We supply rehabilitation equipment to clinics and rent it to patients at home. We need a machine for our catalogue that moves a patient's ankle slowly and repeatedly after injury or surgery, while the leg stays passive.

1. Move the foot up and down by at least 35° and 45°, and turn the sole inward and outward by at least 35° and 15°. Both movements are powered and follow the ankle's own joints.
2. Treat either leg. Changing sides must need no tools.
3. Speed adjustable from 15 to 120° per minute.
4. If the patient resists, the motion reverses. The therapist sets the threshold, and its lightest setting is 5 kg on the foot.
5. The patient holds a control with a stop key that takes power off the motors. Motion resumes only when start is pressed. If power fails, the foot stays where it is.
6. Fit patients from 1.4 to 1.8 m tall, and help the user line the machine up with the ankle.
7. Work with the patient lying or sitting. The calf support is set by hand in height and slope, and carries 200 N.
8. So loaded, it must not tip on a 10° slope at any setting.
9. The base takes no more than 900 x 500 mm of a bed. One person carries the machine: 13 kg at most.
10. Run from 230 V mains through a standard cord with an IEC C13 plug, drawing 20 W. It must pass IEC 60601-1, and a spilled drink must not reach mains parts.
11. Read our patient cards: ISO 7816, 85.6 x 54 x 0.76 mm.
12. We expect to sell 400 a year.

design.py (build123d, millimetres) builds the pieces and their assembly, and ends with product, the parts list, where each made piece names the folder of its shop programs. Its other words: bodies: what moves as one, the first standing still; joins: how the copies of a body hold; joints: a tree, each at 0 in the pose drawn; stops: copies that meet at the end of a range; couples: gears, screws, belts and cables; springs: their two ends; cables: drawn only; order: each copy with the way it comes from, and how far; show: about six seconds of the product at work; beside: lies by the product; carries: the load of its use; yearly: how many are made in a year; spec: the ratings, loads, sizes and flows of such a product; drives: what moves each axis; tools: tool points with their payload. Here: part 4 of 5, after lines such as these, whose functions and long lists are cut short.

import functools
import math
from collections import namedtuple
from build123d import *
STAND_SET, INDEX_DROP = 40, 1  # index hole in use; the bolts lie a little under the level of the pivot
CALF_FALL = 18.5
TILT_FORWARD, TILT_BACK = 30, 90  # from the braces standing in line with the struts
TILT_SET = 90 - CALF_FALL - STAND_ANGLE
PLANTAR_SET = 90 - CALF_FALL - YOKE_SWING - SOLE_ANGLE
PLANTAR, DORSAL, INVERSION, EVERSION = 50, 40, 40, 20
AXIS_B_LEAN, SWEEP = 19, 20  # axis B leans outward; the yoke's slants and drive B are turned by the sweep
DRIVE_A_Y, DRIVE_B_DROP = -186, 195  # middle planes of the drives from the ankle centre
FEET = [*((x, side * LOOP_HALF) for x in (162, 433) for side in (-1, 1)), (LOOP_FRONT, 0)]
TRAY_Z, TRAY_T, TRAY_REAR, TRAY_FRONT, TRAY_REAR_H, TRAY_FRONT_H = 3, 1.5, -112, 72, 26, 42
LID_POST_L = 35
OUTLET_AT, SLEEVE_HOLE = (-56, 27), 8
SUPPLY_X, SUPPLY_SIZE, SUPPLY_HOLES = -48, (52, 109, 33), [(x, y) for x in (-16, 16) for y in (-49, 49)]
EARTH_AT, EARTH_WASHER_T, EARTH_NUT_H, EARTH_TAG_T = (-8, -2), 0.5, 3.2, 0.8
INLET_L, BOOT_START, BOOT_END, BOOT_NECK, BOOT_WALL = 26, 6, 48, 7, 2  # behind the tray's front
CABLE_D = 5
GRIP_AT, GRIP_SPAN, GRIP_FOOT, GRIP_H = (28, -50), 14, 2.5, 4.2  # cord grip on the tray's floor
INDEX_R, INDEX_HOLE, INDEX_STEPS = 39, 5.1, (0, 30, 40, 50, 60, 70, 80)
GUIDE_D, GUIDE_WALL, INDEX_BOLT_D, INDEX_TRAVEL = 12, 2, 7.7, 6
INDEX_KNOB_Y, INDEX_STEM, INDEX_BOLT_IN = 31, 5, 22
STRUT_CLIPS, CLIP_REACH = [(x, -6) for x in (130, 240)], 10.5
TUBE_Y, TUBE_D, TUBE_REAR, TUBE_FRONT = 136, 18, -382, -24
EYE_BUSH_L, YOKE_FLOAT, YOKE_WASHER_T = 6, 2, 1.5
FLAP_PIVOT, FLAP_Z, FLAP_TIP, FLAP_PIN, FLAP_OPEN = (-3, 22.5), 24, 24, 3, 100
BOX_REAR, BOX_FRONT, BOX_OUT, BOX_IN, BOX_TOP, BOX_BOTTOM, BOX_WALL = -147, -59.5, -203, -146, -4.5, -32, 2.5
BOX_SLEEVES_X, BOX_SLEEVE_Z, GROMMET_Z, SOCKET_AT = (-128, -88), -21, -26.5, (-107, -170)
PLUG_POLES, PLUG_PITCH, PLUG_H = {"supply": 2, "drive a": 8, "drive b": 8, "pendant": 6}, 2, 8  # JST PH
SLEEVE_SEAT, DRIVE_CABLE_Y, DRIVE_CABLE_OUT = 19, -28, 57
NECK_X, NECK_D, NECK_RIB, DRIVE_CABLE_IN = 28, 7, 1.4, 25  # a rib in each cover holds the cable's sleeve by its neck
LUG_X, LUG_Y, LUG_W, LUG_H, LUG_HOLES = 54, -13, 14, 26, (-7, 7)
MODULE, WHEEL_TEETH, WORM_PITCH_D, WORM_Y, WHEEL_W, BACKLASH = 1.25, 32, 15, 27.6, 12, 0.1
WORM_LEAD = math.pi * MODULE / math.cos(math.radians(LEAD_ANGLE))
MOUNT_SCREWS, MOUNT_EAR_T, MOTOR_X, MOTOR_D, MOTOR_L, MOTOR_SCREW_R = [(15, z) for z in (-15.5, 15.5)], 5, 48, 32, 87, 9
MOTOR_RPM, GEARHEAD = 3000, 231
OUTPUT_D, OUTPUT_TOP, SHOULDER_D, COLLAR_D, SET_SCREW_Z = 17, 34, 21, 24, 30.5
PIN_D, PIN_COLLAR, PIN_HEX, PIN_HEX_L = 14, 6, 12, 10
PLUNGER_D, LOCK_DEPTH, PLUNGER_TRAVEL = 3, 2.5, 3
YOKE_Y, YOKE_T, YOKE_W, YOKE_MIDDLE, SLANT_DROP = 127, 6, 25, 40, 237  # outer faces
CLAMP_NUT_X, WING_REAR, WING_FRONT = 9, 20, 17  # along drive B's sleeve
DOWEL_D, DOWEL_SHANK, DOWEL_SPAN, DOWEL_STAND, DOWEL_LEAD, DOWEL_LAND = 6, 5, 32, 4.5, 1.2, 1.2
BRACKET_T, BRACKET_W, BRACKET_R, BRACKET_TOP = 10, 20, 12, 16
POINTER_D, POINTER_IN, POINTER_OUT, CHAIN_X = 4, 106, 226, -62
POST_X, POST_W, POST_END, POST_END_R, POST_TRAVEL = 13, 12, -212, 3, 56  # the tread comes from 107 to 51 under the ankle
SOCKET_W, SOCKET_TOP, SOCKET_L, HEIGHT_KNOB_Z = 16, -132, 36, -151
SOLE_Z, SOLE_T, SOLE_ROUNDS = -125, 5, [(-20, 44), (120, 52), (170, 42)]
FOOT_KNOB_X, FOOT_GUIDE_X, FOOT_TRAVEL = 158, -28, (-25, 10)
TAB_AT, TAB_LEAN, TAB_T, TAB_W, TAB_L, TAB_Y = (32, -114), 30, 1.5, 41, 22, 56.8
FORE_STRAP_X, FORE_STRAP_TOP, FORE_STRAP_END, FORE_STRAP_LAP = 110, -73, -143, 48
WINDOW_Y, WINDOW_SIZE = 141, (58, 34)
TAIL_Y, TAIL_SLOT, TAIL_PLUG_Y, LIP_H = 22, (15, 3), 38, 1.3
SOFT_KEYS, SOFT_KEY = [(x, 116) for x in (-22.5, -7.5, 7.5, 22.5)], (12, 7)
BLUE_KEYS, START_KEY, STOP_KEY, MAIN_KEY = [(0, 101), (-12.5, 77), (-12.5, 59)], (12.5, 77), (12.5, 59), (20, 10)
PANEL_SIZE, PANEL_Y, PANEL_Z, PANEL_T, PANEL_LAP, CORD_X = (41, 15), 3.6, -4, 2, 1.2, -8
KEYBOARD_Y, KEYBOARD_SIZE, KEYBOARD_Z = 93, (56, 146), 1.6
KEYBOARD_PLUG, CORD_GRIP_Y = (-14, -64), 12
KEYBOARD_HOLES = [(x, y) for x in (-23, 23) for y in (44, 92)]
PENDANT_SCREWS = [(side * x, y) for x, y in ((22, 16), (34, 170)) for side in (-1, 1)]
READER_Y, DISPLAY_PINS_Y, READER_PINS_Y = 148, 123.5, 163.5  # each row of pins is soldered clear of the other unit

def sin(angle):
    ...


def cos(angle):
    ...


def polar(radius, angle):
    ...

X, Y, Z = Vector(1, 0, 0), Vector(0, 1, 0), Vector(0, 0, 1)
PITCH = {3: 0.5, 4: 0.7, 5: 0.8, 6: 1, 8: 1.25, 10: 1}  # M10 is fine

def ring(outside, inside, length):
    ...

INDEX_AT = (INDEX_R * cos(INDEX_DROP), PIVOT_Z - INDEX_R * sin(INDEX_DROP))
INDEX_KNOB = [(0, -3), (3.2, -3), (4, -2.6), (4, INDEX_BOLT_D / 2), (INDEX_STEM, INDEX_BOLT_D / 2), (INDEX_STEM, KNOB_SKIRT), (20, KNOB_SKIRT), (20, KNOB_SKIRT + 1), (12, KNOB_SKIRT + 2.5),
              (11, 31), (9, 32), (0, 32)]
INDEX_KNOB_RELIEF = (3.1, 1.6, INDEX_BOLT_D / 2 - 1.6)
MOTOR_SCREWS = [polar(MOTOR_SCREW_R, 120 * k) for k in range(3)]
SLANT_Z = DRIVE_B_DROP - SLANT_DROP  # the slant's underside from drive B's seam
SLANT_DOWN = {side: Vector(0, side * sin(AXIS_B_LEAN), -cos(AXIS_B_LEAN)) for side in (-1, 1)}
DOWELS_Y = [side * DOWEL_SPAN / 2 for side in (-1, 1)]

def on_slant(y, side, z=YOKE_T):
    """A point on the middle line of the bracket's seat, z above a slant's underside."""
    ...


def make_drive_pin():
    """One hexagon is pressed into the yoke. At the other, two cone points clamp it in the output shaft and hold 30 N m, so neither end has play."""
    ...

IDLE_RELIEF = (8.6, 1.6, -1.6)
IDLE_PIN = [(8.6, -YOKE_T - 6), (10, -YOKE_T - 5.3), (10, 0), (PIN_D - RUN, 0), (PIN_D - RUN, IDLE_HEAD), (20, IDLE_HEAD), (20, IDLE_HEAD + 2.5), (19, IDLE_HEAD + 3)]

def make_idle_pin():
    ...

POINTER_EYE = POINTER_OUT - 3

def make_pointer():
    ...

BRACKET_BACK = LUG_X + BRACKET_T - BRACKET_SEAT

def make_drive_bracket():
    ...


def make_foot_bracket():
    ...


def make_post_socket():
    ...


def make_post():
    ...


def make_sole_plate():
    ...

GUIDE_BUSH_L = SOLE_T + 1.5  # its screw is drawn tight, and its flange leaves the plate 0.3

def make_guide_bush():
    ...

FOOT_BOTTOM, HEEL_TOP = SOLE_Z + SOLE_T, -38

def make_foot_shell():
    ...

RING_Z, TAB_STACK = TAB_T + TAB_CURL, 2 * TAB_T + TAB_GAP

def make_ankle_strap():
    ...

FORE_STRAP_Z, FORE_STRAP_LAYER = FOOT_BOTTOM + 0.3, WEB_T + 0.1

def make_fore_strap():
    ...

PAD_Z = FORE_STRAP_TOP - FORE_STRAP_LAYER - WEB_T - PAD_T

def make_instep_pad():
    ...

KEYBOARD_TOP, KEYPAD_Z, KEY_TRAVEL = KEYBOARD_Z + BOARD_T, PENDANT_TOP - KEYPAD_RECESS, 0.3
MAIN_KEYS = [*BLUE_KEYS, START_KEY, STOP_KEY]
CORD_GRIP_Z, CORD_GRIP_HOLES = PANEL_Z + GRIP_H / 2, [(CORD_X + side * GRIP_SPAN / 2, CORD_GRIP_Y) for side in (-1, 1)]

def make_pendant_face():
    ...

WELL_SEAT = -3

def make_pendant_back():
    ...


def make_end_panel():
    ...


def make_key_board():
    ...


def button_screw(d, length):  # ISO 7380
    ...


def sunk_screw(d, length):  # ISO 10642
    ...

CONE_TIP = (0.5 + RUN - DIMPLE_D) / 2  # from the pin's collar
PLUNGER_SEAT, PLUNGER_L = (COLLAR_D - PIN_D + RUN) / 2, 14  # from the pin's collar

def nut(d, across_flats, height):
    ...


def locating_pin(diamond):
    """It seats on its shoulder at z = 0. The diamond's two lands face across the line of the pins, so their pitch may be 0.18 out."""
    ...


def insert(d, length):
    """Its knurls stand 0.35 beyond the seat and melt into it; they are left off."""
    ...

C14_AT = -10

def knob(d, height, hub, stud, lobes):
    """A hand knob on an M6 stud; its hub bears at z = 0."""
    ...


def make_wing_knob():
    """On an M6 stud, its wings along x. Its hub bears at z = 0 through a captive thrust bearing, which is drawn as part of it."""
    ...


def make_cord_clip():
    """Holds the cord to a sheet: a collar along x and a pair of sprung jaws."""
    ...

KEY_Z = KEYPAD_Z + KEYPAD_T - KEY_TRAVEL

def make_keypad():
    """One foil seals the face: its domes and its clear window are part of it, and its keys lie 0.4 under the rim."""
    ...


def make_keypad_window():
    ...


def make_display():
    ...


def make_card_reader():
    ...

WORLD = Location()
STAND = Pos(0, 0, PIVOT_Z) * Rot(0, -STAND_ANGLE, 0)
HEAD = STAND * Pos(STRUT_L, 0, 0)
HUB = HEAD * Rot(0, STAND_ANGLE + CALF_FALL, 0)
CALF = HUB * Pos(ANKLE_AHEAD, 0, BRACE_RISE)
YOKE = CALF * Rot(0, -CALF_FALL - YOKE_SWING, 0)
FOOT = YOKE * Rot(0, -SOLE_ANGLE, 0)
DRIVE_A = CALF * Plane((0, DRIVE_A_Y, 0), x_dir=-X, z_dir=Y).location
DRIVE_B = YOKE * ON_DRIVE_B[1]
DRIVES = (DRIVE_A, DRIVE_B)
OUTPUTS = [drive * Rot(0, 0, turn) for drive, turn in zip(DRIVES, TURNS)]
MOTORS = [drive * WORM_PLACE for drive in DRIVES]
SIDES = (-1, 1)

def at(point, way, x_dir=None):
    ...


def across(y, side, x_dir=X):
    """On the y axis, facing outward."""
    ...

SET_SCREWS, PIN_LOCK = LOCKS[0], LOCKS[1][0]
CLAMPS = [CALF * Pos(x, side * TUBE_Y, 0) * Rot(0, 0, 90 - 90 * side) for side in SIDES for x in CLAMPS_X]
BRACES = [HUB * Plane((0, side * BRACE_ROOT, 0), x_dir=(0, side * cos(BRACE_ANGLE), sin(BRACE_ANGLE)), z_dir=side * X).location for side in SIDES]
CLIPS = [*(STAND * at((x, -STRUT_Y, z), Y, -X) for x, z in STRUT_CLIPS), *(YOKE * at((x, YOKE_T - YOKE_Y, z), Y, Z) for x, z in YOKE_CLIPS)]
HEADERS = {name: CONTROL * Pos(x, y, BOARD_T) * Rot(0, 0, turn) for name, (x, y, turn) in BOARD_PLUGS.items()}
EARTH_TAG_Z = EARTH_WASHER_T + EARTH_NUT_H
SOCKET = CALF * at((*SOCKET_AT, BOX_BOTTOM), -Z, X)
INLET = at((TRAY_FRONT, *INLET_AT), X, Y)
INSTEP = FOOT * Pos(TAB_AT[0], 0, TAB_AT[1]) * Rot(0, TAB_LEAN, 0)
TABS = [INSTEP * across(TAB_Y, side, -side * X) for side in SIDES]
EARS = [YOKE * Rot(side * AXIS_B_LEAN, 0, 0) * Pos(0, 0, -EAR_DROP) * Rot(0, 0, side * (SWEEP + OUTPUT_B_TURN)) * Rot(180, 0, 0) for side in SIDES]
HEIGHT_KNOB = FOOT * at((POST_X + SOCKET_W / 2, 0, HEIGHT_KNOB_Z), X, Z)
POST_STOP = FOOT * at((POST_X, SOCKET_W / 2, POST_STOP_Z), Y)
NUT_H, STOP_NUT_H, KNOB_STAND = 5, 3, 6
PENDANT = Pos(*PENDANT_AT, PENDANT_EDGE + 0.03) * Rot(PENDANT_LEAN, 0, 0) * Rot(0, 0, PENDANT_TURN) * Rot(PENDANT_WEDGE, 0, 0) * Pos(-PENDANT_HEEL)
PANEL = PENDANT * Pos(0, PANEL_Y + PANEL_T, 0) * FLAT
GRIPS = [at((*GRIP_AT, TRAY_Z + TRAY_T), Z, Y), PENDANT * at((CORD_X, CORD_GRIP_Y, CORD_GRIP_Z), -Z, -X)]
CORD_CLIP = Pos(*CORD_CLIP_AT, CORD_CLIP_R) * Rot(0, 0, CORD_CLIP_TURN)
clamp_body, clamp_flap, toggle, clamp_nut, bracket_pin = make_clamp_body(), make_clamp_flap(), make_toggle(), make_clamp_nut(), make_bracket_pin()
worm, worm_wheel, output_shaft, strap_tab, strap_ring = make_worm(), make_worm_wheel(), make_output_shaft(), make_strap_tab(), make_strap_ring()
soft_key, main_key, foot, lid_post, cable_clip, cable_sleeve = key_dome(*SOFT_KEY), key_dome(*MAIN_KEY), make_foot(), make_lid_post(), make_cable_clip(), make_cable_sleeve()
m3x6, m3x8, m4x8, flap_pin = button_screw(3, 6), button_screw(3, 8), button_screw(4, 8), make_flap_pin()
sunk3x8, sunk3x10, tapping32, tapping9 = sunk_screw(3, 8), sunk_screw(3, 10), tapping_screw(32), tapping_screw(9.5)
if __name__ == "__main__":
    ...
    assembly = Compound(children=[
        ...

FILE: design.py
        OUTPUTS[0] * at((0, 0, YOKE_T - YOKE_Y - DRIVE_A_Y), -Z, X) * make_drive_pin(),  # Drive pin-1
        YOKE * across(YOKE_Y, -1) * ring(20, PIN_D + 0.2, YOKE_WASHER_T),  # Yoke washer-1
        YOKE * across(YOKE_Y, 1) * make_idle_pin(),  # Idle pin-1
        YOKE * across(YOKE_Y - YOKE_T - 5, 1) * nut(10, 16, 5),  # Idle nut-1
        YOKE * across(0, 1) * make_pointer(),  # Pointer-1
        *[YOKE * at(on_slant(0, side), -SLANT_DOWN[side]) * clamp_nut for side in SIDES],  # Clamp nut
        DRIVE_B * make_drive_bracket(),  # Drive bracket-1
        DRIVE_B * Pos(CLAMP_NUT_X, DOWELS_Y[0], SLANT_Z) * locating_pin(diamond=False),  # Bracket dowel-1
        DRIVE_B * Pos(CLAMP_NUT_X, DOWELS_Y[1], SLANT_Z) * locating_pin(diamond=True),  # Diamond dowel-1
        *[DRIVE_B * at((BRACKET_BACK - 0.05, LUG_Y, z), X) * sunk_screw(5, 20) for z in LUG_HOLES],  # Bracket screw
        DRIVE_B * at((CLAMP_NUT_X, 0, SLANT_Z - BRACKET_T), -Z, Y) * make_wing_knob(),  # Bracket knob-1

        YOKE * make_foot_bracket(),  # Foot bracket-1
        *[place * bracket_pin for place in EARS],  # Bracket pin
        FOOT * Pos(POST_X, 0, 0) * make_post_socket(),  # Post socket-1
        HEIGHT_KNOB * nut(6, 10, NUT_H),  # Weld nut-1
        HEIGHT_KNOB * Pos(0, 0, NUT_H + KNOB_STAND) * knob(30, 9, 7, (SOCKET_W - POST_W) / 2 + NUT_H + KNOB_STAND, 7),  # Height knob-1
        POST_STOP * nut(3, 7.5, STOP_NUT_H),  # Stop nut-1
        POST_STOP * Pos(0, 0, STOP_NUT_H) * m3x8,  # Post stop-1
        FOOT * Pos(POST_X, 0, 0) * make_post(),  # Post-1
        FOOT * Pos(0, 0, SOLE_Z) * make_sole_plate(),  # Sole plate-1
        FOOT * make_foot_shell(),  # Foot shell-1
        *[FOOT * at((x, 0, FOOT_BOTTOM), -Z) * insert(6, 8) for x in (FOOT_GUIDE_X, FOOT_KNOB_X)],  # Shell insert
        FOOT * at((FOOT_GUIDE_X, 0, FOOT_BOTTOM), -Z) * make_guide_bush(),  # Guide bush-1
        FOOT * at((FOOT_GUIDE_X, 0, FOOT_BOTTOM - GUIDE_BUSH_L), -Z) * button_screw(6, 12),  # Guide screw-1
        FOOT * at((FOOT_KNOB_X, 0, SOLE_Z), -Z) * knob(30, 11, 10, 12, 7),  # Foot knob-1
        *[place * strap_tab for place in TABS],  # Strap tab
        *[place * Pos(0, TAB_L, RING_Z) * strap_ring for place in TABS],  # Strap ring
        *[place * Pos(0, 0, -0.9) * ring(9, 4.3, 0.9) for place in TABS],  # Tab washer
        *[place * Pos(0, 0, TAB_STACK) * button_screw(4, 16) for place in TABS],  # Tab screw
        *[place * at((0, 0, -3.6), -Z, X) * nut(4, 7, 5) for place in TABS],  # Tab nut
        INSTEP * make_ankle_strap(),  # Ankle strap-1
        FOOT * Pos(FORE_STRAP_X, 0, FORE_STRAP_Z) * make_fore_strap(),  # Forefoot strap-1
        FOOT * Pos(FORE_STRAP_X, 0, PAD_Z) * make_instep_pad(),  # Instep pad-1

        PENDANT * make_pendant_face(),  # Pendant face-1
        PENDANT * make_pendant_back(),  # Pendant back-1
        PANEL * make_end_panel(),  # End panel-1
        PENDANT * Pos(0, KEYBOARD_Y, KEYBOARD_Z) * make_key_board(),  # Key board-1
        PENDANT * make_keypad(),  # Keypad-1
        PENDANT * make_keypad_window(),  # Keypad window-1
        PENDANT * Pos(0, WINDOW_Y, KEYBOARD_TOP) * make_display(),  # Display-1
        PENDANT * Pos(0, READER_Y, KEYBOARD_Z) * make_card_reader(),  # Card reader-1
        *[PENDANT * Pos(x, y, KEY_Z) * soft_key for x, y in SOFT_KEYS],  # Soft key
        *[PENDANT * Pos(x, y, KEY_Z) * main_key for x, y in BLUE_KEYS],  # Menu key
        PENDANT * Pos(*START_KEY, KEY_Z) * main_key,  # Start key-1
        PENDANT * Pos(*STOP_KEY, KEY_Z) * main_key,  # Stop key-1
        *[PENDANT * at((x, y, KEYBOARD_Z), -Z) * tapping9 for x, y in KEYBOARD_HOLES],  # Key board screw
        *[PENDANT * at((x, y, CORD_GRIP_Z - GRIP_FOOT), -Z) * tapping9 for x, y in CORD_GRIP_HOLES],  # Cord screw
        *[PENDANT * at((x, y, WELL_SEAT), -Z) * tapping9 for x, y in PENDANT_SCREWS],  # Pendant screw
        CORD_CLIP * make_cord_clip(),  # Cord clip-1
    ])


# ---------------------------------------------------------------- The product

def point(frame, *xyz):
    return list((frame * Pos(*xyz)).position)


def way(frame, direction):
    return list((frame * Pos(direction)).position - frame.position)


def some(name, *numbers):
    return [f"{name}-{n}" for n in numbers]


def every(name, count):
    return some(name, *range(1, count + 1))


def of_drive(k, *names):
    """The copies that belong to drive k (0 or 1); a name with a count has so many in each drive."""
    pairs = [name if isinstance(name, tuple) else (name, 1) for name in names]
    return [f"{name}-{k * count + n + 1}" for name, count in pairs for n in range(count)]


def made(material, finish, *names, **more):
    return {name: {"folder": name.lower().replace(" ", "_"), "material": material, "finish": finish, **more} for name in names}


def bought(what, *names, **more):
    return {name: {"bought": what, **more} for name in names}


def thread(male, d, start, end, pitch=None):
    return {"male": male, "d": d, "pitch": pitch or PITCH[d], "from": list(start), "to": list(end)}


def knob_thread(stud):
    return [thread(True, 6, (0, 0, 0), (0, 0, -stud))]


BLUE, WHITE, PAINT, GREY, STEEL, BLACK = "#556ca8 plastic", "#e4e4e2 plastic", "#dcddd8 paint", "#c2c4c4 plastic", "stainless steel", "black plastic"
RUBBER = dict(material="rubber", finish="black rubber")
NYLON = dict(material="PA6", finish=BLACK)
HARD = dict(material="bearing steel 100Cr6", finish="steel")
GEARMOTOR = f"DC motor 24 V 15 W, {MOTOR_RPM} rpm, with encoder and 32 mm planetary gearhead {GEARHEAD}:1, 6 mm shaft with flat"
POTENTIOMETER = "hollow-shaft potentiometer 10 kohm, 6 mm D bore"
PLUNGER = "spring plunger M5 with pull ring, 3 mm bolt"
KEYPAD = "self-adhesive membrane keypad with window and tail, nine keys on metal domes of 3.5 N"

PIECES = {
    **made("mild steel S235", PAINT, "Base loop", "Cheek", "Tray", "Index guide"),
    **made("PC-ABS V0", BLUE, "Housing lid"),
    **made("stainless steel 304", STEEL, "Strut", "Backing disc", "Hub tube", "Hub flange", "Brace", "Right tube", "Left tube", "Box plate", "Torque arm", "Pendant hook", "Drive bracket", "Foot bracket",
           "Bracket pin", "Post socket", "Post", "Sole plate", "Strap ring", "Index spring", "Stop arm", "Wide stop arm"),
    **made("structural steel S355", "nickel", "Yoke", threads=[thread(False, 10, (0, YOKE_Y, 0), (0, YOKE_Y - YOKE_T, 0))]),
    **made("stainless steel 303", STEEL, "Idle pin", threads=[thread(True, 10, (0, 0, IDLE_RELIEF[2]), (0, 0, IDLE_PIN[0][1]))]),
    **made("stainless steel 303", STEEL, "Cross shaft", "Pivot cap", "Spacer", "Guide bush"),
    **made("brass C360", "nickel", "Pointer"),
    **made("free-cutting steel 11SMnPb30", "blackened steel", "Clamp nut"),
    **made("free-cutting steel 11SMnPb30", "blackened steel", "Index knob", threads=[thread(True, 4, (0, 0, INDEX_KNOB_RELIEF[2]), (0, 0, INDEX_KNOB[0][1]))]),
    **made("phenolic laminate", BLACK, "Friction disc"),
    **made("aluminium 6061-T6", "aluminium", "Pivot eye", "Gear case", "Gear lid", "Motor mount"),
    **made("aluminium 6061-T6", "#505f9a paint", "Control box"),
    **made("FR4", "green", "Control board", "Key board"),
    **made("PA6-GF30", BLACK, "Clamp body", "Clamp flap"),
    **made("ABS", WHITE, "Calf shell", "Toggle", "Foot shell"),
    **made("PP", WHITE, "Strap tab"),
    **made("fabric", "#e8e8ea fabric", "Rear sling", "Front sling", "Ankle strap"),
    "Forefoot strap": {"folder": "fore_strap", "material": "fabric", "finish": "#e8e8ea fabric"},
    **made("foam", "black fabric", "Instep pad"),
    **made("ABS", BLUE, "Inner cover", "Outer cover"),
    **made("case-hardening steel 16MnCr5", "steel", "Worm"),
    **made("phosphor bronze", "bronze", "Stand bush"),
    **made("alloy steel 42CrMo4", "blackened steel", "Output shaft", "Drive pin", "Index bolt", "Stand stop"),
    **made("ABS", GREY, "Pendant face", "Pendant back", "End panel"),

    **bought("saddle foot 20 mm for 22 mm tube, with push-in pin", "Foot", grams=4, **RUBBER),
    **bought("FOOT 10x3", "Pad"),
    **bought("STUD M4x12", "Earth stud"),
    **bought("ring terminal M4", "Earth tag", material="copper", finish="tin", grams=0.5),
    **bought("toothed lock washer DIN 6798 A 4.3", "Earth washer", material="spring steel", finish="zinc steel", grams=0.1),
    **bought("chain end tag", "Chain tag", material="stainless steel 304", finish=STEEL, grams=0.5),
    **bought("ISO4032 M4", "Earth nut"),
    **bought("ISO10511 M4", "Tab nut"),
    **bought("ISO4035 M10x1", "Idle nut"),
    **bought("medical power supply 100-240 V to 24 V 60 W, enclosed", "Power supply", material="PC", finish=BLACK, grams=280,
             threads=[thread(False, 3, (*xy, 0), (*xy, 7)) for xy in SUPPLY_HOLES]),
    **bought("IEC C14 inlet 250 V with two-pole switch and two fuses T 1 A, snap-in", "Mains inlet", grams=40, **NYLON),
    **bought("insulating boot for a C14 inlet with switch and fuses", "Inlet boot", grams=20, **RUBBER),
    **bought("mains cord 3 x 0.75 with moulded IEC C13 plug and strain relief", "Mains plug", material="PVC", finish=BLACK, grams=160),
    **bought("cable sleeve with strain relief, 8 mm hole", "Cable sleeve", grams=2, **RUBBER),
    **bought("cord grip for a 5 mm cord, 14 mm between its screws", "Cord grip", grams=0.4, **NYLON),
    **bought("cable sleeve 8 mm with neck and collar, moulded on its cable", "Drive sleeve", grams=1, **RUBBER),
    **bought("slide-in cable sleeve with strain relief, 9 mm slot", "Box sleeve", grams=3, **RUBBER),
    **bought("slide-in grommet, 7 mm slot", "Grommet", grams=0.3, **RUBBER),
    **bought("knurled heat-set insert M4 x 6 for a 5.6 hole", "Lid insert", material="brass C360", finish="brass", grams=0.8, threads=[thread(False, 4, (0, 0, 0), (0, 0, -6))]),
    **bought("knurled heat-set insert M6 x 8 for an 8.0 hole", "Shell insert", material="brass C360", finish="brass", grams=1.9, threads=[thread(False, 6, (0, 0, 0), (0, 0, -8))]),
    **bought("CLINCH M3", "Tray nut", "Grip nut"),
    **bought("hexagon spacer M4 x 35, male-female", "Lid post", material="brass C360", finish="nickel", grams=12,
             threads=[thread(False, 4, (0, 0, 0), (0, 0, 9)), thread(True, 4, (0, 0, LID_POST_L), (0, 0, LID_POST_L + 6))]),
    **bought("cable clip 5.5 mm, screwed", "Cable clip", grams=1, **NYLON),
    **bought("ISO7380 M3x8", "Post stop", finish=STEEL),  # with a locking patch
    **bought("ISO7380 M3x6", "Supply screw", "Grip screw", "Clip screw", "Board screw", "Potentiometer screw", "Chain screw", finish=STEEL),
    **bought("ISO7380 M3x8", "Box screw", "Case screw", finish=STEEL),
    **bought("ISO7380 M3x10", "Front screw", finish=STEEL),
    **bought("countersunk screw ISO 7046 M3 x 8", "Hook screw", material="stainless steel 304", finish=STEEL, grams=0.5, threads=[thread(True, 3, (0, 0, -1.5), (0, 0, -8))]),
    **bought("ISO7380 M4x8", "Lid screw", finish=STEEL),
    **bought("ISO7380 M4x16", "Tab screw", finish=STEEL),
    **bought("ISO7380 M5x16", "Lug screw"),
    **bought("ISO7380 M6x12", "Pivot screw", "Guide screw", finish=STEEL),
    **bought("ISO4762 M3x8", "Motor screw"),
    **bought("ISO4762 M4x12", "Mount screw"),
    **bought("ISO4762 M8x200", "Clamp bolt", finish="blackened steel"),
    **bought("ISO10642 M3x8", "Gear lid screw"),
    **bought("ISO10642 M3x10", "Clamp screw"),
    **bought("ISO10642 M5x20", "Bracket screw", finish=STEEL),
    **bought("set screw with cone point ISO 4027 M5 x 8", "Set screw", material="alloy steel 42CrMo4", finish="blackened steel", grams=0.8,
             threads=[thread(True, 5, (0, 0, CONE_TIP + 8), (0, 0, CONE_TIP + 2.25))]),  # with a locking patch, like the screws of motor, mount and lug
    **bought(PLUNGER, "Plunger", material="stainless steel 303", finish=STEEL, grams=2, threads=[thread(True, 5, (0, 0, PLUNGER_SEAT), (0, 0, 0.3))]),
    **bought(PLUNGER, "Plunger bolt", material="stainless steel 420", finish=STEEL, grams=1.5),
    **bought("TAPPING 2.9x32", "Cover screw"),
    **bought("TAPPING 2.9x9.5", "Pendant screw", "Key board screw", "Cord screw"),
    **bought("hardened dowel pin ISO 8734 4 x 16", "Disc pin", grams=1.6, **HARD),
    **bought("hardened dowel pin ISO 8734 4 x 24", "Tilt stop", grams=2.4, **HARD),
    **bought("hardened dowel pin ISO 8734 4 x 14", "End stop", grams=1.4, **HARD),
    **bought("hardened and ground locating pin, round head 6 x 4.5 with cone, shank 5 m6 x 8", "Bracket dowel", grams=2.1, **HARD),
    **bought("hardened and ground locating pin, diamond head 6 x 4.5 with cone, shank 5 m6 x 8", "Diamond dowel", grams=1.8, **HARD),
    **bought("shim ring DIN 988 12 x 18 x 1", "Stand shim", material="stainless steel 304", finish=STEEL, grams=1.1),
    **bought("shim ring 10 x 14 x 0.3", "Worm shim", material="spring steel", finish="steel", grams=0.2),
    **bought("shim ring DIN 988 19 x 26 x 0.3", "Case shim", material="spring steel", finish="steel", grams=0.6),
    **bought("round-head grooved pin DIN 1476 3 x 6", "Flap pin", material="stainless steel 303", finish=STEEL, grams=0.5),  # its grooves bite in the clamp body; drawn plain
    **bought("spring pin ISO 8752 4 x 18", "Eye pin", material="spring steel", finish="blackened steel", grams=1),
    **bought("wedge lock washer pair M8, 8.7 x 16.6 x 2.5", "Lock washer", material="stainless steel 316", finish=STEEL, grams=3),  # keeps the bolt from turning with the lever
    **bought("washer ISO 7093 8.4 x 24", "Clamp washer", material="stainless steel 304", finish=STEEL, grams=6),
    **bought("needle thrust bearing AXK 0821 between two washers AS 0821", "Clamp bearing", grams=7, **HARD),  # drawn as one ring
    **bought("thrust washer 14 x 20 x 1.5, polymer", "Yoke washer", material="acetal (POM)", finish=BLACK, grams=0.3),
    **bought("NYLON M4", "Tab washer"),
    **bought("adjustable clamp lever 78 mm, M8 female", "Clamp lever", grams=48, threads=[thread(False, 8, (0, 0, 0), (0, 0, 22))], **NYLON),
    **bought("wing knob 60 mm with a thrust bearing for 6 kN in its hub, M6 x 16, class 8.8", "Bracket knob", grams=32, threads=knob_thread(16), **NYLON),
    **bought("star knob 30 mm, M6 x 13", "Height knob", grams=14, threads=knob_thread(13), **NYLON),
    **bought("star knob 30 mm, M6 x 12", "Foot knob", grams=15, threads=knob_thread(12), **NYLON),
    **bought("weld nut DIN 929 M6", "Weld nut", material="stainless steel 304", finish=STEEL, grams=3, threads=[thread(False, 6, (0, 0, 0), (0, 0, NUT_H))]),
    **bought("weld nut DIN 929 M3", "Stop nut", material="stainless steel 304", finish=STEEL, grams=0.8, threads=[thread(False, 3, (0, 0, 0), (0, 0, STOP_NUT_H))]),
    **bought("ribbed plug for 18 mm tube", "Tube plug", material="LDPE", finish=BLACK, grams=2),
    **bought("flanged plain bush 14 x 16 x 6, polymer", "Eye bush", material="acetal (POM)", finish=BLACK, grams=1),
    **bought("saddle washer for 18 mm tube", "Saddle washer", grams=1, **NYLON),
    **bought("STANDOFF M3x28", "Box post"),
    **bought("STANDOFF M3x6", "Board post"),
    **bought("round panel socket M16, 6 poles", "Pendant socket", material="brass C360", finish="nickel", grams=12, threads=[thread(True, 16, (0, 0, 0), (0, 0, -8.5), 0.75)]),
    **bought("panel nut M16 x 0.75", "Socket nut", material="brass C360", finish="nickel", grams=3, threads=[thread(False, 16, (0, 0, 0), (0, 0, 3), 0.75)]),
    **bought("round cable plug M16, 6 poles, keyed and locking", "Pendant plug", material="brass C360", finish="nickel", grams=30),
    **bought("bend relief boot 5 mm", "Plug boot", grams=2, **RUBBER),
    **bought("socket JST PH, 2 poles", "Supply socket", grams=0.2, **NYLON),
    **bought("socket JST PH, 6 poles", "Lead socket", grams=0.4, **NYLON),
    **bought("socket JST PH, 8 poles", "Drive socket", grams=0.5, **NYLON),
    **bought("keyed plug JST PH, 2 poles", "Supply plug", grams=0.2, **NYLON),
    **bought("keyed plug JST PH, 6 poles", "Lead plug", "Motor plug", grams=0.4, **NYLON),
    **bought("keyed plug JST PH, 8 poles", "Drive plug", grams=0.5, **NYLON),
    **bought("ORING 42x1.5", "Lid seal", material="rubber NBR"),
    **bought(GEARMOTOR, "Gearmotor", material="steel", finish="zinc steel", grams=320, threads=[thread(False, 3, (*xy, 0), (*xy, 6)) for xy in MOTOR_SCREWS]),
    **bought(GEARMOTOR, "Gearmotor shaft", material="steel", finish="steel", grams=4),
    **bought(f"throated worm wheel CuSn12Ni, module {MODULE}, {WHEEL_TEETH} teeth, for a right-hand worm of {WORM_PITCH_D} mm, bore {OUTPUT_D} with keyway", "Worm wheel",
             material="phosphor bronze", finish="bronze", grams=112),
    **bought("double-row angular contact ball bearing 3000-2RS, 10 x 26 x 12", "Thrust bearing inner", grams=6, **HARD),  # 3.5 kN static, against 1.1 at the peak
    **bought("double-row angular contact ball bearing 3000-2RS, 10 x 26 x 12", "Thrust bearing outer", grams=19, **HARD),
    **bought("BEARING 688", "Far bearing inner", "Far bearing outer"),
    **bought("gearbox sealing cap 16 x 4", "Sealing cap", material="steel DC01", finish="zinc steel", grams=2),
    **bought("BEARING 6903", "Output bearing inner", "Output bearing outer"),
    **bought("circlip DIN 471 10 x 1", "Worm circlip", material="spring steel", finish="blackened steel", grams=0.4, flexible=True),
    **bought("circlip DIN 472 26 x 1.2", "Case circlip", material="spring steel", finish="blackened steel", grams=1.5, flexible=True),
    **bought("circlip DIN 471 17 x 1", "Output circlip", material="spring steel", finish="blackened steel", grams=0.8, flexible=True),
    **bought("parallel key DIN 6885 B 5 x 5 x 16", "Wheel key", material="steel C45", finish="steel", grams=3),
    **bought(POTENTIOMETER, "Potentiometer", grams=6, **NYLON),
    **bought(POTENTIOMETER, "Potentiometer rotor", grams=1, **NYLON),
    **bought("sheet clip for a 5 mm cord", "Cord clip", material="PA6", finish="chrome", grams=4),
    **bought(KEYPAD, "Keypad", material="PET", finish="#b6b9ba plastic", grams=7),
    **bought(KEYPAD, "Keypad window", material="PET", finish="clear", grams=2),
    **{name: {"bought": KEYPAD, "material": "PET", "finish": finish, "grams": 0.1}
       for name, finish in (("Soft key", BLUE), ("Menu key", BLUE), ("Start key", "#74b878 plastic"), ("Stop key", "#c05a4c plastic"))},
    **bought("graphic LCD module 128 x 64, SPI, 5 V, with backlight", "Display", material="glass", finish="#b8b8dc plastic", grams=25),
    **bought("chip card connector ISO 7816", "Card reader", grams=8, **NYLON),
}

DRIVE_FIXED = ("Gear case", "Gear lid", "Lid seal", ("Gear lid screw", 3), ("End stop", 2), "Motor mount", ("Mount screw", 2), "Gearmotor", ("Motor screw", 3), "Motor plug", "Thrust bearing outer", "Case shim", "Case circlip",
               "Far bearing outer", "Sealing cap", ("Output bearing outer", 2), "Potentiometer", ("Potentiometer screw", 2), "Inner cover", "Outer cover", ("Cover screw", 4), "Case screw", "Drive sleeve")
DRIVE_WORM = ("Gearmotor shaft", "Worm", "Thrust bearing inner", "Worm shim", "Worm circlip", "Far bearing inner")
DRIVE_OUTPUT = ("Output shaft", "Worm wheel", "Wheel key", "Spacer", ("Output bearing inner", 2), "Output circlip", "Potentiometer rotor")


def both(*names):
    return [copy for name in names for copy in every(name, 2)]


def one(*names):
    return [f"{name}-1" for name in names]


STOP_ARMS = one("Stop arm", "Wide stop arm")
BOARD_SOCKETS, CABLE_PLUGS = ([*one(f"Supply {part}", f"Lead {part}"), *both(f"Drive {part}")] for part in ("socket", "plug"))
KEYS = [*every("Soft key", 4), *every("Menu key", 3), *one("Start key", "Stop key")]

BODIES = {
    "base": one("Base loop"),
    "right bolt": ["Index bolt-1", "Index knob-1"],
    "left bolt": ["Index bolt-2", "Index knob-2"],
    "stand": [*one("Cross shaft", "Clamp bolt", "Clamp lever", "Lock washer", "Clamp washer", "Clamp bearing"), *both("Strut", "Pivot cap", "Pivot screw", "Cable clip", "Clip screw", "Backing disc", "Friction disc"),
              *both("Disc pin", "Tilt stop")],
    "calf frame": [*one("Hub tube", "Right tube", "Left tube", "Box plate", "Torque arm", "Calf shell", "Rear sling", "Front sling", "Pendant hook", "Chain screw", "Chain tag", "Control box", "Grommet", "Box post", "Control board",
                        "Pendant socket", "Socket nut", "Pendant plug", "Plug boot"),
                   *both("Hub flange", "Brace", "Tube plug", "Pivot eye", "Eye pin", "Eye bush", "Saddle washer", "Hook screw", "Lug screw"), *every("Box screw", 3),
                   *(copy for name in ("Clamp body", "Toggle", "Board post", "Board screw") for copy in every(name, 4)),
                   *every("Clamp screw", 8), *every("Flap pin", 8), *both("Box sleeve"), *BOARD_SOCKETS, *CABLE_PLUGS, *of_drive(0, *DRIVE_FIXED)],
    **{f"flap {n}": some("Clamp flap", n) for n in range(1, 5)},
    "worm a": of_drive(0, *DRIVE_WORM),
    "yoke": [*one("Yoke", "Drive pin", "Idle pin", "Idle nut", "Yoke washer", "Stop arm", "Drive bracket", "Bracket dowel", "Diamond dowel", "Bracket knob"), *both("Set screw", "Clamp nut", "Bracket screw"),
             *some("Cable clip", 3, 4), *some("Clip screw", 3, 4), *of_drive(0, *DRIVE_OUTPUT), *of_drive(1, *DRIVE_FIXED)],
    "pointer": one("Pointer"),
    "worm b": of_drive(1, *DRIVE_WORM),
    "foot bracket": [*one("Foot bracket", "Post socket", "Weld nut", "Stop nut", "Height knob", "Post stop", "Wide stop arm", "Plunger"), *both("Bracket pin"), *of_drive(1, *DRIVE_OUTPUT)],
    "plunger": one("Plunger bolt"),
    "sole plate": one("Post", "Sole plate"),
    "foot shell": [*one("Foot shell", "Guide bush", "Guide screw", "Foot knob", "Ankle strap", "Forefoot strap", "Instep pad"), *both("Shell insert", "Strap tab", "Strap ring", "Tab washer", "Tab screw", "Tab nut")],
    **{f"key {n}": [key] for n, key in enumerate(KEYS, 1)},
}


def joined(how, firsts, seconds):
    """Joins pair by pair; a single second is joined to all the firsts."""
    return [[first, seconds[k * len(seconds) // len(firsts)], how] for k, first in enumerate(firsts)]


JOINS = [
    *(join for name in ("Base loop", "Tray", "Index guide") for join in joined("weld", both("Cheek"), one(name))),
    *joined("press", every("Foot", len(FEET)), one("Base loop")),
    *joined("glue", both("Pad"), one("Tray")),
    *joined("press", [*one("Earth stud", "Cable sleeve"), *both("Tray nut", "Grip nut")], one("Tray")),  # stud and nuts are clinched, and the sleeve is buttoned in behind its collar
    *joined("snap", one("Mains inlet"), one("Tray")),
    *joined("press", one("Inlet boot"), one("Mains inlet")),
    *joined("press", one("Mains plug"), one("Mains inlet")),  # held by its contacts
    *joined("press", every("Lid insert", 4), one("Housing lid")),  # knurled and set hot
    *joined("press", both("Stand bush"), both("Cheek")),
    *joined("press", both("Stand stop"), both("Cheek")),
    *joined("press", both("Disc pin"), both("Strut")),
    *joined("press", both("Tilt stop"), both("Strut")),
    *joined("weld", both("Hub flange", "Brace"), one("Hub tube")),
    *joined("weld", one("Right tube", "Left tube"), both("Brace")),
    *joined("weld", one("Box plate", "Torque arm"), one("Right tube")),
    *joined("press", both("Tube plug"), one("Right tube", "Left tube")),
    *joined("press", both("Eye pin"), both("Pivot eye")),
    *joined("press", both("Eye bush"), both("Pivot eye")),
    *joined("press", every("Flap pin", 8), every("Clamp body", 4)),
    *joined("sew", every("Toggle", 4), one("Rear sling", "Front sling")),
    *joined("rests", one("Rear sling", "Front sling"), one("Calf shell")),  # the shell lies in the slings, which are threaded through its slots
    *joined("press", ["Box post-1", *every("Board post", 4)], one("Box plate")),  # clinched
    *joined("solder", BOARD_SOCKETS, one("Control board")),
    *joined("press", CABLE_PLUGS + both("Motor plug"), BOARD_SOCKETS + both("Gearmotor")),  # held by their contacts
    *joined("press", one("Pendant plug"), one("Pendant socket")),  # keyed, and locked by its ring
    *joined("press", one("Plug boot"), one("Pendant plug")),
    *joined("press", every("End stop", 4), both("Gear lid")),
    *joined("press", both("Thrust bearing inner"), both("Worm")),
    *joined("press", both("Far bearing inner"), both("Worm")),
    *joined("press", both("Sealing cap"), both("Gear case")),
    *joined("press", every("Output bearing inner", 4), both("Output shaft")),
    *joined("press", [*both("Clamp nut"), "Drive pin-1"], one("Yoke")),
    *joined("press", one("Bracket dowel", "Diamond dowel"), one("Drive bracket")),
    *joined("weld", [*both("Bracket pin"), "Post socket-1"], one("Foot bracket")),
    *joined("weld", one("Weld nut", "Stop nut"), one("Post socket")),
    *joined("weld", one("Post"), one("Sole plate")),
    *joined("press", both("Shell insert"), one("Foot shell")),  # knurled and set hot
    *joined("linked", both("Strap ring"), both("Strap tab")),
    *joined("tie", both("Strap ring"), one("Ankle strap")),  # each end is folded back on hook-and-loop tape
    *joined("glue", one("Forefoot strap"), one("Foot shell")),  # its loop side sits on hook tape that is stuck in the shell
    *joined("glue", one("Instep pad"), one("Forefoot strap")),  # on hook tape likewise
    *joined("solder", one("Display", "Card reader"), one("Key board")),
    *joined("glue", one("Keypad"), one("Pendant face")),
    *joined("press", some("Cable sleeve", 2), one("End panel")),
    *joined("clamp", both("Drive sleeve"), both("Inner cover")),
]

BOLTS_OUT = {"right index": INDEX_TRAVEL, "left index": INDEX_TRAVEL}
STAND_RANGE = [STAND_SET - max(INDEX_STEPS), STAND_SET]
FLEXION_RANGE = [-DORSAL - PLANTAR_SET, PLANTAR - PLANTAR_SET]
TILT_RANGE = [TILT_SET - TILT_BACK, TILT_SET + TILT_FORWARD]


def joint(name, kind, on, moves, frame, direction, **more):
    return {"name": name, "type": kind, "on": on, "moves": moves, "at": point(frame), "axis": way(frame, direction), **more}


# Set for the left leg. For the right, the plunger is pulled, drive B is clamped under the other slant, and the foot bracket goes in by its other pin. That change is no joint here
JOINTS = [
    *(joint(f"{hand} index", "slide", "base", f"{hand} bolt", Pos(INDEX_AT[0], side * INDEX_KNOB_Y, INDEX_AT[1]), -side * Y, range=[0, INDEX_TRAVEL]) for hand, side in zip(("right", "left"), SIDES)),
    joint("stand", "hinge", "base", "stand", STAND, Y, range=STAND_RANGE, after={**BOLTS_OUT, "tilt": TILT_RANGE[0], "flexion": FLEXION_RANGE[0]}, holds_by=["Index bolt-1", "Strut-1"]),
    joint("tilt", "hinge", "stand", "calf frame", HEAD, Y, range=TILT_RANGE, after={**BOLTS_OUT, "stand": STAND_RANGE[0]}, holds_by=["Friction disc-2", "Hub flange-2"]),
    *(joint(f"flap {n}", "hinge", "calf frame", f"flap {n}", place * Pos(0, *FLAP_PIVOT), X, range=[0, FLAP_OPEN], holds_by=[f"Clamp flap-{n}", sling])
      for n, place, sling in zip(range(1, 5), CLAMPS, 2 * one("Rear sling", "Front sling"))),
    joint("flexion", "hinge", "calf frame", "yoke", CALF, Y, range=FLEXION_RANGE),
    joint("worm a", "hinge", "calf frame", "worm a", MOTORS[0], Z),
    joint("pointer", "slide", "yoke", "pointer", YOKE * Pos(0, TUBE_Y, 0), Y, range=[0, POINTER_OUT - POINTER_IN], comes_out=True),  # it is round, and may also turn
    joint("inversion", "hinge", "yoke", "foot bracket", DRIVE_B, -Z, range=[-EVERSION, INVERSION]),
    joint("worm b", "hinge", "yoke", "worm b", MOTORS[1], -Z),
    joint("pin lock", "slide", "foot bracket", "plunger", PIN_LOCK, Z, range=[0, PLUNGER_TRAVEL]),
    joint("heel height", "slide", "foot bracket", "sole plate", FOOT * Pos(POST_X, 0, HEIGHT_KNOB_Z), Z, range=[0, POST_TRAVEL], holds_by=["Height knob-1", "Post-1"]),
    joint("foot length", "slide", "sole plate", "foot shell", FOOT * Pos(FOOT_KNOB_X, 0, FOOT_BOTTOM), X, range=list(FOOT_TRAVEL), holds_by=["Foot knob-1", "Sole plate-1"]),
    *(joint(f"key {n}", "slide", "base", f"key {n}", PENDANT * Pos(x, y, KEY_Z), -Z, range=[0, KEY_TRAVEL]) for n, (x, y) in enumerate(SOFT_KEYS + MAIN_KEYS, 1)),
]

STOPS = [
    *({"joint": name, "at": end, "between": pair} for name, ends, pair in (
        ("right index", (0, INDEX_TRAVEL), ["Index knob-1", "Index guide-1"]),
        ("left index", (0, INDEX_TRAVEL), ["Index knob-2", "Index guide-1"]),
        ("stand", STAND_RANGE, ["Strut-1", "Stand stop-1"]),
        ("tilt", TILT_RANGE, ["Tilt stop-1", "Hub flange-1"]),
        ("heel height", (0, POST_TRAVEL), ["Post-1", "Post stop-1"]),
        ("foot length", FOOT_TRAVEL, ["Guide bush-1", "Sole plate-1"]),
    ) for end in ends),
    *({"joint": f"flap {n}", "at": 0, "between": [f"Clamp flap-{n}", f"Clamp body-{n}"]} for n in range(1, 5)),
]

# 3000 rpm through 231:1 and 32:1 is 146 degrees a minute; 10 mN m at the motor, 60% in the head and 35% in the worm give 15 N m, and 14.5 mN m give 22.
# A worm that runs better gives more, so each drive's current limit is trimmed down at the joint, run in, on the test bench: drive A's to 22 N m, and drive B's to 10.
OUTPUT_SPEED = round(6 * MOTOR_RPM / GEARHEAD / WHEEL_TEETH, 1)
AXES = (("flexion", "worm a"), ("inversion", "worm b"))
TORQUES = ((15, 22), (10, 10))  # rated and peak; drive B could give as much as drive A, but a healing foot must not get it


def station(body, frame, place, direction=None):
    return body, Vector(point(frame, *place)), direction and Vector(way(frame, direction))


def run(body, frame, *places):
    return [station(body, frame, place) for place in places]


def coiled(body, *places, diameter=15, pitch=5.5):
    """The turns of a coiled length of cord round a line through these places."""
    line = Edge.make_spline([Vector(place) for place in places])
    count, stations, side = 3 * round(line.length / pitch), [], Z
    for k in range(count + 1):
        ahead = line % (k / count)
        side = (side - ahead * side.dot(ahead)).normalized()
        out = side * cos(120 * k) + ahead.cross(side) * sin(120 * k)
        stations.append((body, line @ (k / count) + out * diameter / 2, ahead.cross(out) * math.pi * diameter + ahead * pitch))
    return stations


def cable(d, finish, *stations):
    """Where no direction is given, the cable heads from the station before to the one after."""
    places = [place for _, place, _ in stations]
    heads = [(b - a).normalized() for a, b in zip(places, places[1:])]
    heads = [a + b for a, b in zip(heads[:1] + heads, heads + heads[-1:])]
    return {"d": d, "finish": finish, "through": [[body, [round(v, 2) for v in place], [round(v, 3) for v in (given or head).normalized()]] for (body, place, given), head in zip(stations, heads)]}


def clipped(body, clip, side):
    return [station(body, clip, (side * x, -CLIP_REACH - 0.5, 1), side * X) for x in (-4, 4)]


def gripped(k):
    return [station("base", GRIPS[k], (0, y, GRIP_H / 2), Y * (2 * k - 1)) for y in (3, -3)[::1 - 2 * k]]


def mains_lead(k, finish, *places):
    """From a tab of the inlet, out of its boot's neck and down, so that a drip falls off it."""
    tab, (x, y) = INLET_TABS[k], polar(1.5, 30 - 120 * k)
    return cable(2, finish, station("base", INLET, (*tab, -INLET_L), -Z), *(station("base", INLET, (x, y, -BOOT_END - z), -Z) for z in (-3, BOOT_NECK)), *run("base", WORLD, *places))


def cores(plug, *places):
    """From a plug on the control board to where its cable's sheath begins; its cores are drawn as two bundles."""
    return [cable(1.5, f"{colour} plastic", station("calf frame", HEADERS[plug], (side * PLUG_PITCH / 2, 0, PLUG_H), Z), *run("calf frame", CALF * Pos(side * 0.8, 0, 0), *places))
            for side, colour in zip(SIDES, ("red", "black"))]


def through_box_sleeve(k, side):
    return [station("calf frame", CALF, (BOX_SLEEVES_X[k], BOX_IN + y, BOX_SLEEVE_Z), side * Y) for y in (-4, 28)[::side]]


def drive_leads(body, drive):
    """Inside the covers the cable parts: round the lug to the plug of the motor and its encoder, and under the case to the potentiometer."""
    fork = station(body, drive, (DRIVE_CABLE_IN, DRIVE_CABLE_Y, 0), -X)
    to_motor = [(19, -29, -8), (20, -27, -19), (25, -14, -22), (29, 0, -22), (35, 7, -22), (40, 7.5, -16), (44, 8, -7), (54, 7, -1), (105, 6, 0), (123, 3.5, 0), (MOTOR_X + MOTOR_L - 4.5, WORM_Y - 11 - PLUG_H, 0)]
    to_pot = [(18, -30, -8), (15, -30, -19), (11, -21, -22), (5, -10, -21.5)]
    return [cable(d, f"{colour} plastic", fork, *run(body, drive * Pos(shift), *places)) for d, colour, places, shift in (
        (1.2, "red", to_motor, (0.6, -0.5, -0.9)), (1.2, "black", to_motor, (-0.6, 0.5, 0.9)), (1.5, "grey", to_motor, (0, 0, 0)),
        (1, "orange", to_pot, (-1.1, 0, 0)), (1, "yellow", to_pot, (0, 0, 0)), (1, "white", to_pot, (1.1, 0, 0)))]


CORD, SUPPLY_TOP = "#c9cacc plastic", TRAY_Z + TRAY_T + 14
SHEATH_ENDS = {"supply": (-129, -166, -22.5), "drive a": (-74, -187, -26), "drive b": (-91, -172, -21.5)}
INLET_TABS = [(14, 4), (4, 4), (-10, -6)]  # live, neutral, earth

# Mains, 100-240 V, 0.6 A: cord, inlet with its two-pole switch and two T 1 A fuses, live and neutral leads, power supply. The earth lead ends on a stud of its own in the tray.
# 24 V, 2.5 A: power supply, the cable along the right strut, J1 of the control board. Q1 switches it to both bridges; U2 makes 5 V, 0.3 A of it for logic, sensors and pendant.
# Motor A (0.21 A rated; the bridge limits it to 0.28 A): bridge U3 with shunt R1, J2, the short cable from the box into drive A. Its encoder and potentiometer return by the same cable to the controller U1.
# Motor B (the bridge limits it to 0.16 A): bridge U4 with shunt R2, J3, the coiled cable along the yoke. Its encoder and potentiometer likewise. There are no brakes: both worms lock themselves.
# Pendant: J4, the socket under the box, the coiled cord, the key board: 5 V, ground, two serial lines, the start line and the stop loop. The keypad's tail goes to J4 of the key board.
# Stop: the stop key, a pulled plug or a broken 5 V, ground or loop core drops the loop. That clears the latch U5, and Q1 cuts both motors until the start key itself sets the latch again.
# The stop key's second contact goes by the serial line to U1, which drops its own enable and reports a contact that stays open.
CABLES = [
    cable(6.5, "black rubber", *(station("base", INLET, (C14_AT, 0, z), Z) for z in (26, 53)), *run("base", WORLD, (162, 55, 20), (217, 128, 20), (272, 175, 30), (315, 196, 34), (350, 216, 22), (385, 240, 3.5))),
    *(mains_lead(k, finish, (0, y - 6, 16), (-18, y, 25), (x + 8, y, 26), (x, 49, SUPPLY_TOP)) for k, (finish, x, y) in enumerate((("brown plastic", SUPPLY_X, 52), ("blue plastic", SUPPLY_X + 12, 48)))),
    mains_lead(2, "green plastic", (8, 28, 19), (8, 10, 13), (EARTH_AT[0] + 12, EARTH_AT[1], TRAY_Z + TRAY_T + EARTH_TAG_Z + 1)),
    cable(CABLE_D, CORD, *run("base", WORLD, (SUPPLY_X + 12, -49, SUPPLY_TOP), (-20, -50, 26), (2, -50, 15)), *gripped(0), *(station("base", WORLD, (TRAY_FRONT + x, *OUTLET_AT), X) for x in (-5, 28)),
          *run("base", WORLD, (122, -68, 23), (116, -93, 20), (92, -100, 30), (79, -95, 60), (86, -84, 98)), *clipped("stand", CLIPS[0], -1), *clipped("stand", CLIPS[1], -1),
          *run("stand", WORLD, (214, -90, 207), (228, -104, 240)), *run("calf frame", CALF, (-129, -96, -70), (BOX_SLEEVES_X[0], -97, -38)), *through_box_sleeve(0, -1), *run("calf frame", CALF, SHEATH_ENDS["supply"])),
    *cores("supply", (-131, -178, -25.5), SHEATH_ENDS["supply"]),
    *cores("drive a", (-86, -192, -25.5), SHEATH_ENDS["drive a"]),
    *cores("drive b", (-111, -190, -25.5), (-98, -183, -23), SHEATH_ENDS["drive b"]),
    cable(CABLE_D, CORD, *run("calf frame", CALF, SHEATH_ENDS["drive a"]), *(station("calf frame", DRIVE_A, (x, y, 0), -X) for x, y in ((-BOX_FRONT, GROMMET_Z), (LUG_X - 5, DRIVE_CABLE_Y), (DRIVE_CABLE_IN, DRIVE_CABLE_Y)))),
    *drive_leads("calf frame", DRIVE_A),
    cable(CABLE_D, CORD, *run("calf frame", CALF, SHEATH_ENDS["drive b"]), *through_box_sleeve(1, 1), *coiled("calf frame", (294, -104, 301), (316, -102, 286), (340, -102, 267)), *run("calf frame", WORLD, (346, -104, 250)),
          *run("yoke", WORLD, (366, -108, 240), (391, -108, 208), (417, -106, 172), (448, -104, 138), (479, -102, 116)),
          *coiled("yoke", (499, -88, 114), (522, -70, 120), (545, -45, 135), (558, -15, 157), (564, 15, 179)), *run("yoke", WORLD, (563, 42, 192), (546, 60, 195)),
          *(station("yoke", DRIVE_B, (x, DRIVE_CABLE_Y, 0), -X) for x in (DRIVE_CABLE_OUT, DRIVE_CABLE_IN))),
    *drive_leads("yoke", DRIVE_B),
    *cores("pendant", (-116, -156, -25.5), (-123, -164, -24), (-122, -175, -19), (-113, -175, -15), (*SOCKET_AT, BOX_BOTTOM + BOX_WALL + 7.5)),  # with a loop, so that the box can be lowered
    cable(CABLE_D, CORD, *(station("calf frame", SOCKET, (0, 0, z), Z) for z in (35, 67)), *run("calf frame", WORLD, (246, -166, 225)),
          *run("base", WORLD, (251, -160, 178), (268, -148, 132), (295, -125, 85), (328, -95, 35), (376, -72, 5), (440, -45, 3), (515, 3, 3), (560, 20, 10), (595, -2, 24), (619, -42, 33), (641, -63, 33), (668, -70, 24)),
          *coiled("base", (690, -78, 10.5), (720, -103, 10.5), (725, -145, 10.5), (698, -199, 10.5), (648, -243, 10.5), (598, -316, 10.5), (569, -372, 10.5)),
          *run("base", WORLD, (548, -378, 9)), *(station("base", CORD_CLIP, (x, 0, 0), -X) for x in (5, -5)), *run("base", WORLD, (475, -433, 3), (437, -420, 3)),
          *(station("base", PANEL, (CORD_X, PANEL_Z, PANEL_T + z), -Z) for z in (28, -4)), *gripped(1), station("base", PENDANT, (KEYBOARD_PLUG[0], KEYBOARD_Y + KEYBOARD_PLUG[1], KEYBOARD_Z - 3))),
    cable(0.3, "grey plastic", *(station("base", PENDANT, (0, y, z), along) for y, z, along in ((TAIL_Y, KEYPAD_Z, -Z), (TAIL_Y + 5, KEYBOARD_TOP + 1, Y), (TAIL_PLUG_Y - 3, KEYBOARD_TOP + 1, Y)))),
    cable(2, STEEL, station("calf frame", CALF * Pos(CHAIN_X, TUBE_Y + TUBE_D / 2 + 0.8, 0) * Rot(0, -CALF_FALL, 0), (0, 0, -12)), *run("calf frame", CALF, (-38, 152, -60), (-4, 174, -108), (22, 206, -72)),
          station("pointer", YOKE, (POINTER_D / 2, POINTER_EYE, 0))),
]


def put(copies, frame=None, direction=Z, travel=40, **more):
    copies = [copies] if isinstance(copies, str) else copies
    return {"put": copies, "from": way(frame, direction), "travel": travel, **more} if frame else {"put": copies, **more}


def outward(name, frame, travel=30, first=1):
    """A pair that comes from its own sides."""
    return [put(f"{name}-{first + k}", frame, side * Y, travel) for k, side in enumerate(SIDES)]


def group(name, steps):
    return {"group": name, "steps": steps}


def drive_steps(k):
    drive, output, letter = DRIVES[k], OUTPUTS[k], "ab"[k]

    def mine(*names):
        return of_drive(k, *names)

    low, top = (some("Output bearing inner", 2 * k + n) + some("Output bearing outer", 2 * k + n) for n in (1, 2))
    return group(f"drive {letter}", [
        put(mine("Gear case")),
        group(f"output {letter}", [
            put(mine("Output shaft")),
            put(top, drive, -Z, 50),
            put(mine("Spacer"), drive, -Z, 40),
            put(mine("Wheel key"), output, X, 10),
            put(STOP_ARMS[k], drive, -Z, 40),
            put(mine("Worm wheel"), drive, -Z, 40),
            put(low, drive, -Z, 20),
            put(mine("Output circlip"), drive, -Z, 12),
        ]),
        put(f"@output {letter}", drive, Z, 45),
        group(f"worm {letter}", [put(mine("Worm")), put(mine("Thrust bearing inner", "Thrust bearing outer"), drive, X, 30), put(mine("Worm shim"), drive, X, 15), put(mine("Worm circlip"), drive, X, 15)]),
        put(f"@worm {letter}", drive, X, 60, lead=round(WORM_LEAD, 4), at=point(MOTORS[k])),
        put(mine("Case shim"), drive, X, 20),
        put(mine("Case circlip"), drive, X, 20),
        put(mine("Far bearing inner", "Far bearing outer"), drive, -X, 20),
        put(mine("Sealing cap"), drive, -X, 15),
        group(f"motor {letter}", [
            put(mine("Gearmotor", "Gearmotor shaft")),
            put(mine("Motor mount"), drive, -X),
            put(mine(("Motor screw", 3)), drive, -X),
        ]),
        put(f"@motor {letter}", drive, X, 25),
        put(mine(("Mount screw", 2)), drive, X, 20),
        put(mine("Motor plug"), drive, -Y, 10),
        group(f"gear lid {letter}", [put(mine("Gear lid")), put(mine(("End stop", 2)), drive, Z, 20), put(mine("Lid seal"), drive, -Z, 8)]),
        put(f"@gear lid {letter}", drive, Z, 30),
        put(mine(("Gear lid screw", 3)), drive, Z, 15),
        put(mine("Potentiometer", "Potentiometer rotor"), drive, -Z, 15),
        put(mine(("Potentiometer screw", 2)), drive, -Z, 15),
        put(mine("Inner cover"), drive, Z, 60),
        put(mine("Case screw"), drive, Z, 15),
        put(mine("Drive sleeve"), drive, -Z, 30),
        put(mine("Outer cover"), drive, -Z, 40),
        put(mine(("Cover screw", 4)), drive, Z, 40),
    ])


def strut_steps(k):
    inward = -SIDES[k] * Y
    return group(f"strut {k + 1}", [put(f"Strut-{k + 1}"), put(of_drive(k, "Disc pin", "Tilt stop"), WORLD, inward, 20), put(f"Backing disc-{k + 1}", WORLD, inward, 25), put(f"Friction disc-{k + 1}", WORLD, inward, 25)])


BASE_STEPS = [
    put("Base loop-1"),
    *(put(f"Cheek-{k + 1}", path=[[0, -20 * side, 0], [0, 0, 90]]) for k, side in enumerate(SIDES)),
    put("Tray-1", WORLD, -Z, 60),
    put("Index guide-1", WORLD, -Y, 170),
    put([*every("Foot", len(FEET)), *both("Pad", "Grip nut"), "Earth stud-1"], WORLD, -Z, 25),
    put(both("Tray nut"), WORLD, -X, 5),
    *(put(copy, WORLD, Z, 20) for copy in ("Earth washer-1", "Earth nut-1", "Earth tag-1", "Earth washer-2", "Earth nut-2")),
    put("Power supply-1", WORLD, Z, 80),
    put(every("Supply screw", 4), WORLD, -Z, 15),
    put(one("Mains inlet", "Cable sleeve"), WORLD, X),
    put("Inlet boot-1", WORLD, -X, 22),
    put("Cord grip-1", WORLD, Z, 20),
    put(both("Grip screw"), WORLD, Z, 15),
    *outward("Stand bush", WORLD),
    *(put(f"Stand stop-{k + 1}", WORLD, -side * Y, 20) for k, side in enumerate(SIDES)),
    put("Index spring-1", WORLD, -Y, 120),
    *outward("Index bolt", WORLD, 70),
    put("Cross shaft-1", WORLD, -Y, 180),
    *outward("Stand shim", WORLD, 10),
    group("lid", [put("Housing lid-1"), put(every("Lid insert", 4), WORLD, -Z, 15), put(every("Lid post", 4), WORLD, -Z, 15)]),
    put("@lid", WORLD, Z, 80),
    put(every("Lid screw", 4), WORLD, -Z, 15),
    put(both("Front screw"), WORLD, X, 15),
    put(both("Index knob"), WORLD, Z, 30),
]

FRAME_STEPS = [
    strut_steps(0),
    put("@strut 1", WORLD, -Y),
    put("Lock washer-1", WORLD, -Y, 10),
    put("Clamp bolt-1", WORLD, -Y, 210),
    group("calf frame", [
        put("Hub tube-1"),
        *outward("Hub flange", HUB, 15),
        *(put(f"Brace-{k + 1}", place, X, 20) for k, place in enumerate(BRACES)),
        *(put(tube, place, X, 20) for tube, place in zip(one("Right tube", "Left tube"), BRACES)),
        put("Box plate-1", CALF, -Y, 20),
        put("Torque arm-1", CALF, -Z, 20),
        put(["Box post-1", *every("Board post", 4)], CALF, Z, 35),
        put(both("Tube plug"), CALF, -X, 20),
        put(both("Pivot eye"), CALF, X, 30),
        *outward("Eye pin", CALF, 25),
        *(put(f"Eye bush-{k + 1}", CALF, -side * Y, 20) for k, side in enumerate(SIDES)),
    ]),
    put("@calf frame", WORLD, Y, 190),
    strut_steps(1),
    put("@strut 2", WORLD, Y),
    put("Clamp washer-1", WORLD, Y, 30),
    put("Clamp bearing-1", WORLD, Y, 25),
    put("Clamp lever-1", WORLD, Y, 25),
    *outward("Pivot cap", WORLD, 10),
    *outward("Pivot screw", WORLD, 20),
]

YOKE_STEPS = [
    group("yoke", [put("Yoke-1"), *(put(f"Clamp nut-{k + 1}", YOKE, -SLANT_DOWN[side], 10) for k, side in enumerate(SIDES))]),
    put("@yoke", YOKE, -Z),
    put("Yoke washer-1", YOKE, X, 30),
    put("Drive pin-1", WORLD, Y, 60),
    put("Idle pin-1", WORLD, Y, 30),
    put("Idle nut-1", WORLD, -Y, 10),
    drive_steps(0),
    put("@drive a", WORLD, -Y, 40),
    put(both("Lug screw"), DRIVE_A, X, 18),
    *(put(copy, place, Z, 12) for copy, place in zip(both("Set screw"), SET_SCREWS)),
    group("control board", [put("Control board-1"), put(BOARD_SOCKETS, CALF, -Z, 10)]),
    put("@control board", CALF, -Z, 30),
    put(every("Board screw", 4), CALF, -Z, 10),
    put(CABLE_PLUGS, CALF, -Z, 10),
    group("control box", [put("Control box-1"), put([*both("Box sleeve"), "Grommet-1"], CALF, Z, 30), put("Pendant socket-1", CALF, -Z, 15), put("Socket nut-1", CALF, Z, 30)]),
    put("@control box", CALF, -Z),
    put(some("Box screw", 1, 2), CALF, Z, 12),
    put("Box screw-3", CALF, -Z, 12),
    put(every("Cable clip", 4), WORLD, Y, 15),
    put(every("Clip screw", 4), WORLD, Y, 15),
]

FOOT_STEPS = [
    group("foot drive", [
        drive_steps(1),
        put("@drive b"),
        group("bracket", [put("Drive bracket-1"), put(one("Bracket dowel", "Diamond dowel"), DRIVE_B, Z, 15)]),
        put("@bracket", DRIVE_B, X, 70),
        put(both("Bracket screw"), DRIVE_B, X, 20),
        group("foot bracket", [
            put("Foot bracket-1"),
            *(put(f"Bracket pin-{k + 1}", place, -Z, 25) for k, place in enumerate(EARS)),
            put("Post socket-1", FOOT, X, 20),
            put("Weld nut-1", FOOT, X, 10),
            put("Stop nut-1", FOOT, Y, 10),
        ]),
        put("@foot bracket", DRIVE_B, Z, 30),
        put(one("Plunger", "Plunger bolt"), PIN_LOCK, Z, 12),
    ]),
    put("@foot drive", path=[way(DRIVE_B, -(DOWEL_STAND + 1) * Z), way(DRIVE_B, polar(140, -SWEEP / 2))]),
    put("Bracket knob-1", DRIVE_B, -Z, 20),
    group("sole", [
        put("Sole plate-1"),
        put("Post-1", FOOT, -Z, 10),
        group("foot shell", [
            put("Foot shell-1"),
            put(both("Shell insert"), FOOT, -Z, 12),
            *(step for k, side in enumerate(SIDES) for step in (
                group(f"tab {k + 1}", [put(f"Strap tab-{k + 1}"), put(f"Strap ring-{k + 1}", TABS[k], -Y, 45)]),  # the ring goes in between the leaves
                put(f"Tab washer-{k + 1}", FOOT, side * Y, 10),
                put(f"@tab {k + 1}", FOOT, side * Y, 10),
                put(f"Tab nut-{k + 1}", FOOT, -Z, 15),
                put(f"Tab screw-{k + 1}", FOOT, side * Y, 15),
            )),
            put(one("Ankle strap", "Forefoot strap"), in_place="threaded"),
            put("Instep pad-1", FOOT, X, 80),
        ]),
        put("@foot shell", FOOT, Z, 40),
        put("Guide bush-1", FOOT, -Z, 10),
        put(one("Guide screw", "Foot knob"), FOOT, -Z, 20),
    ]),
    put("@sole", FOOT, Z, 90),
    put("Post stop-1", FOOT, Y, 10),
    put("Height knob-1", FOOT, X, 20),
]
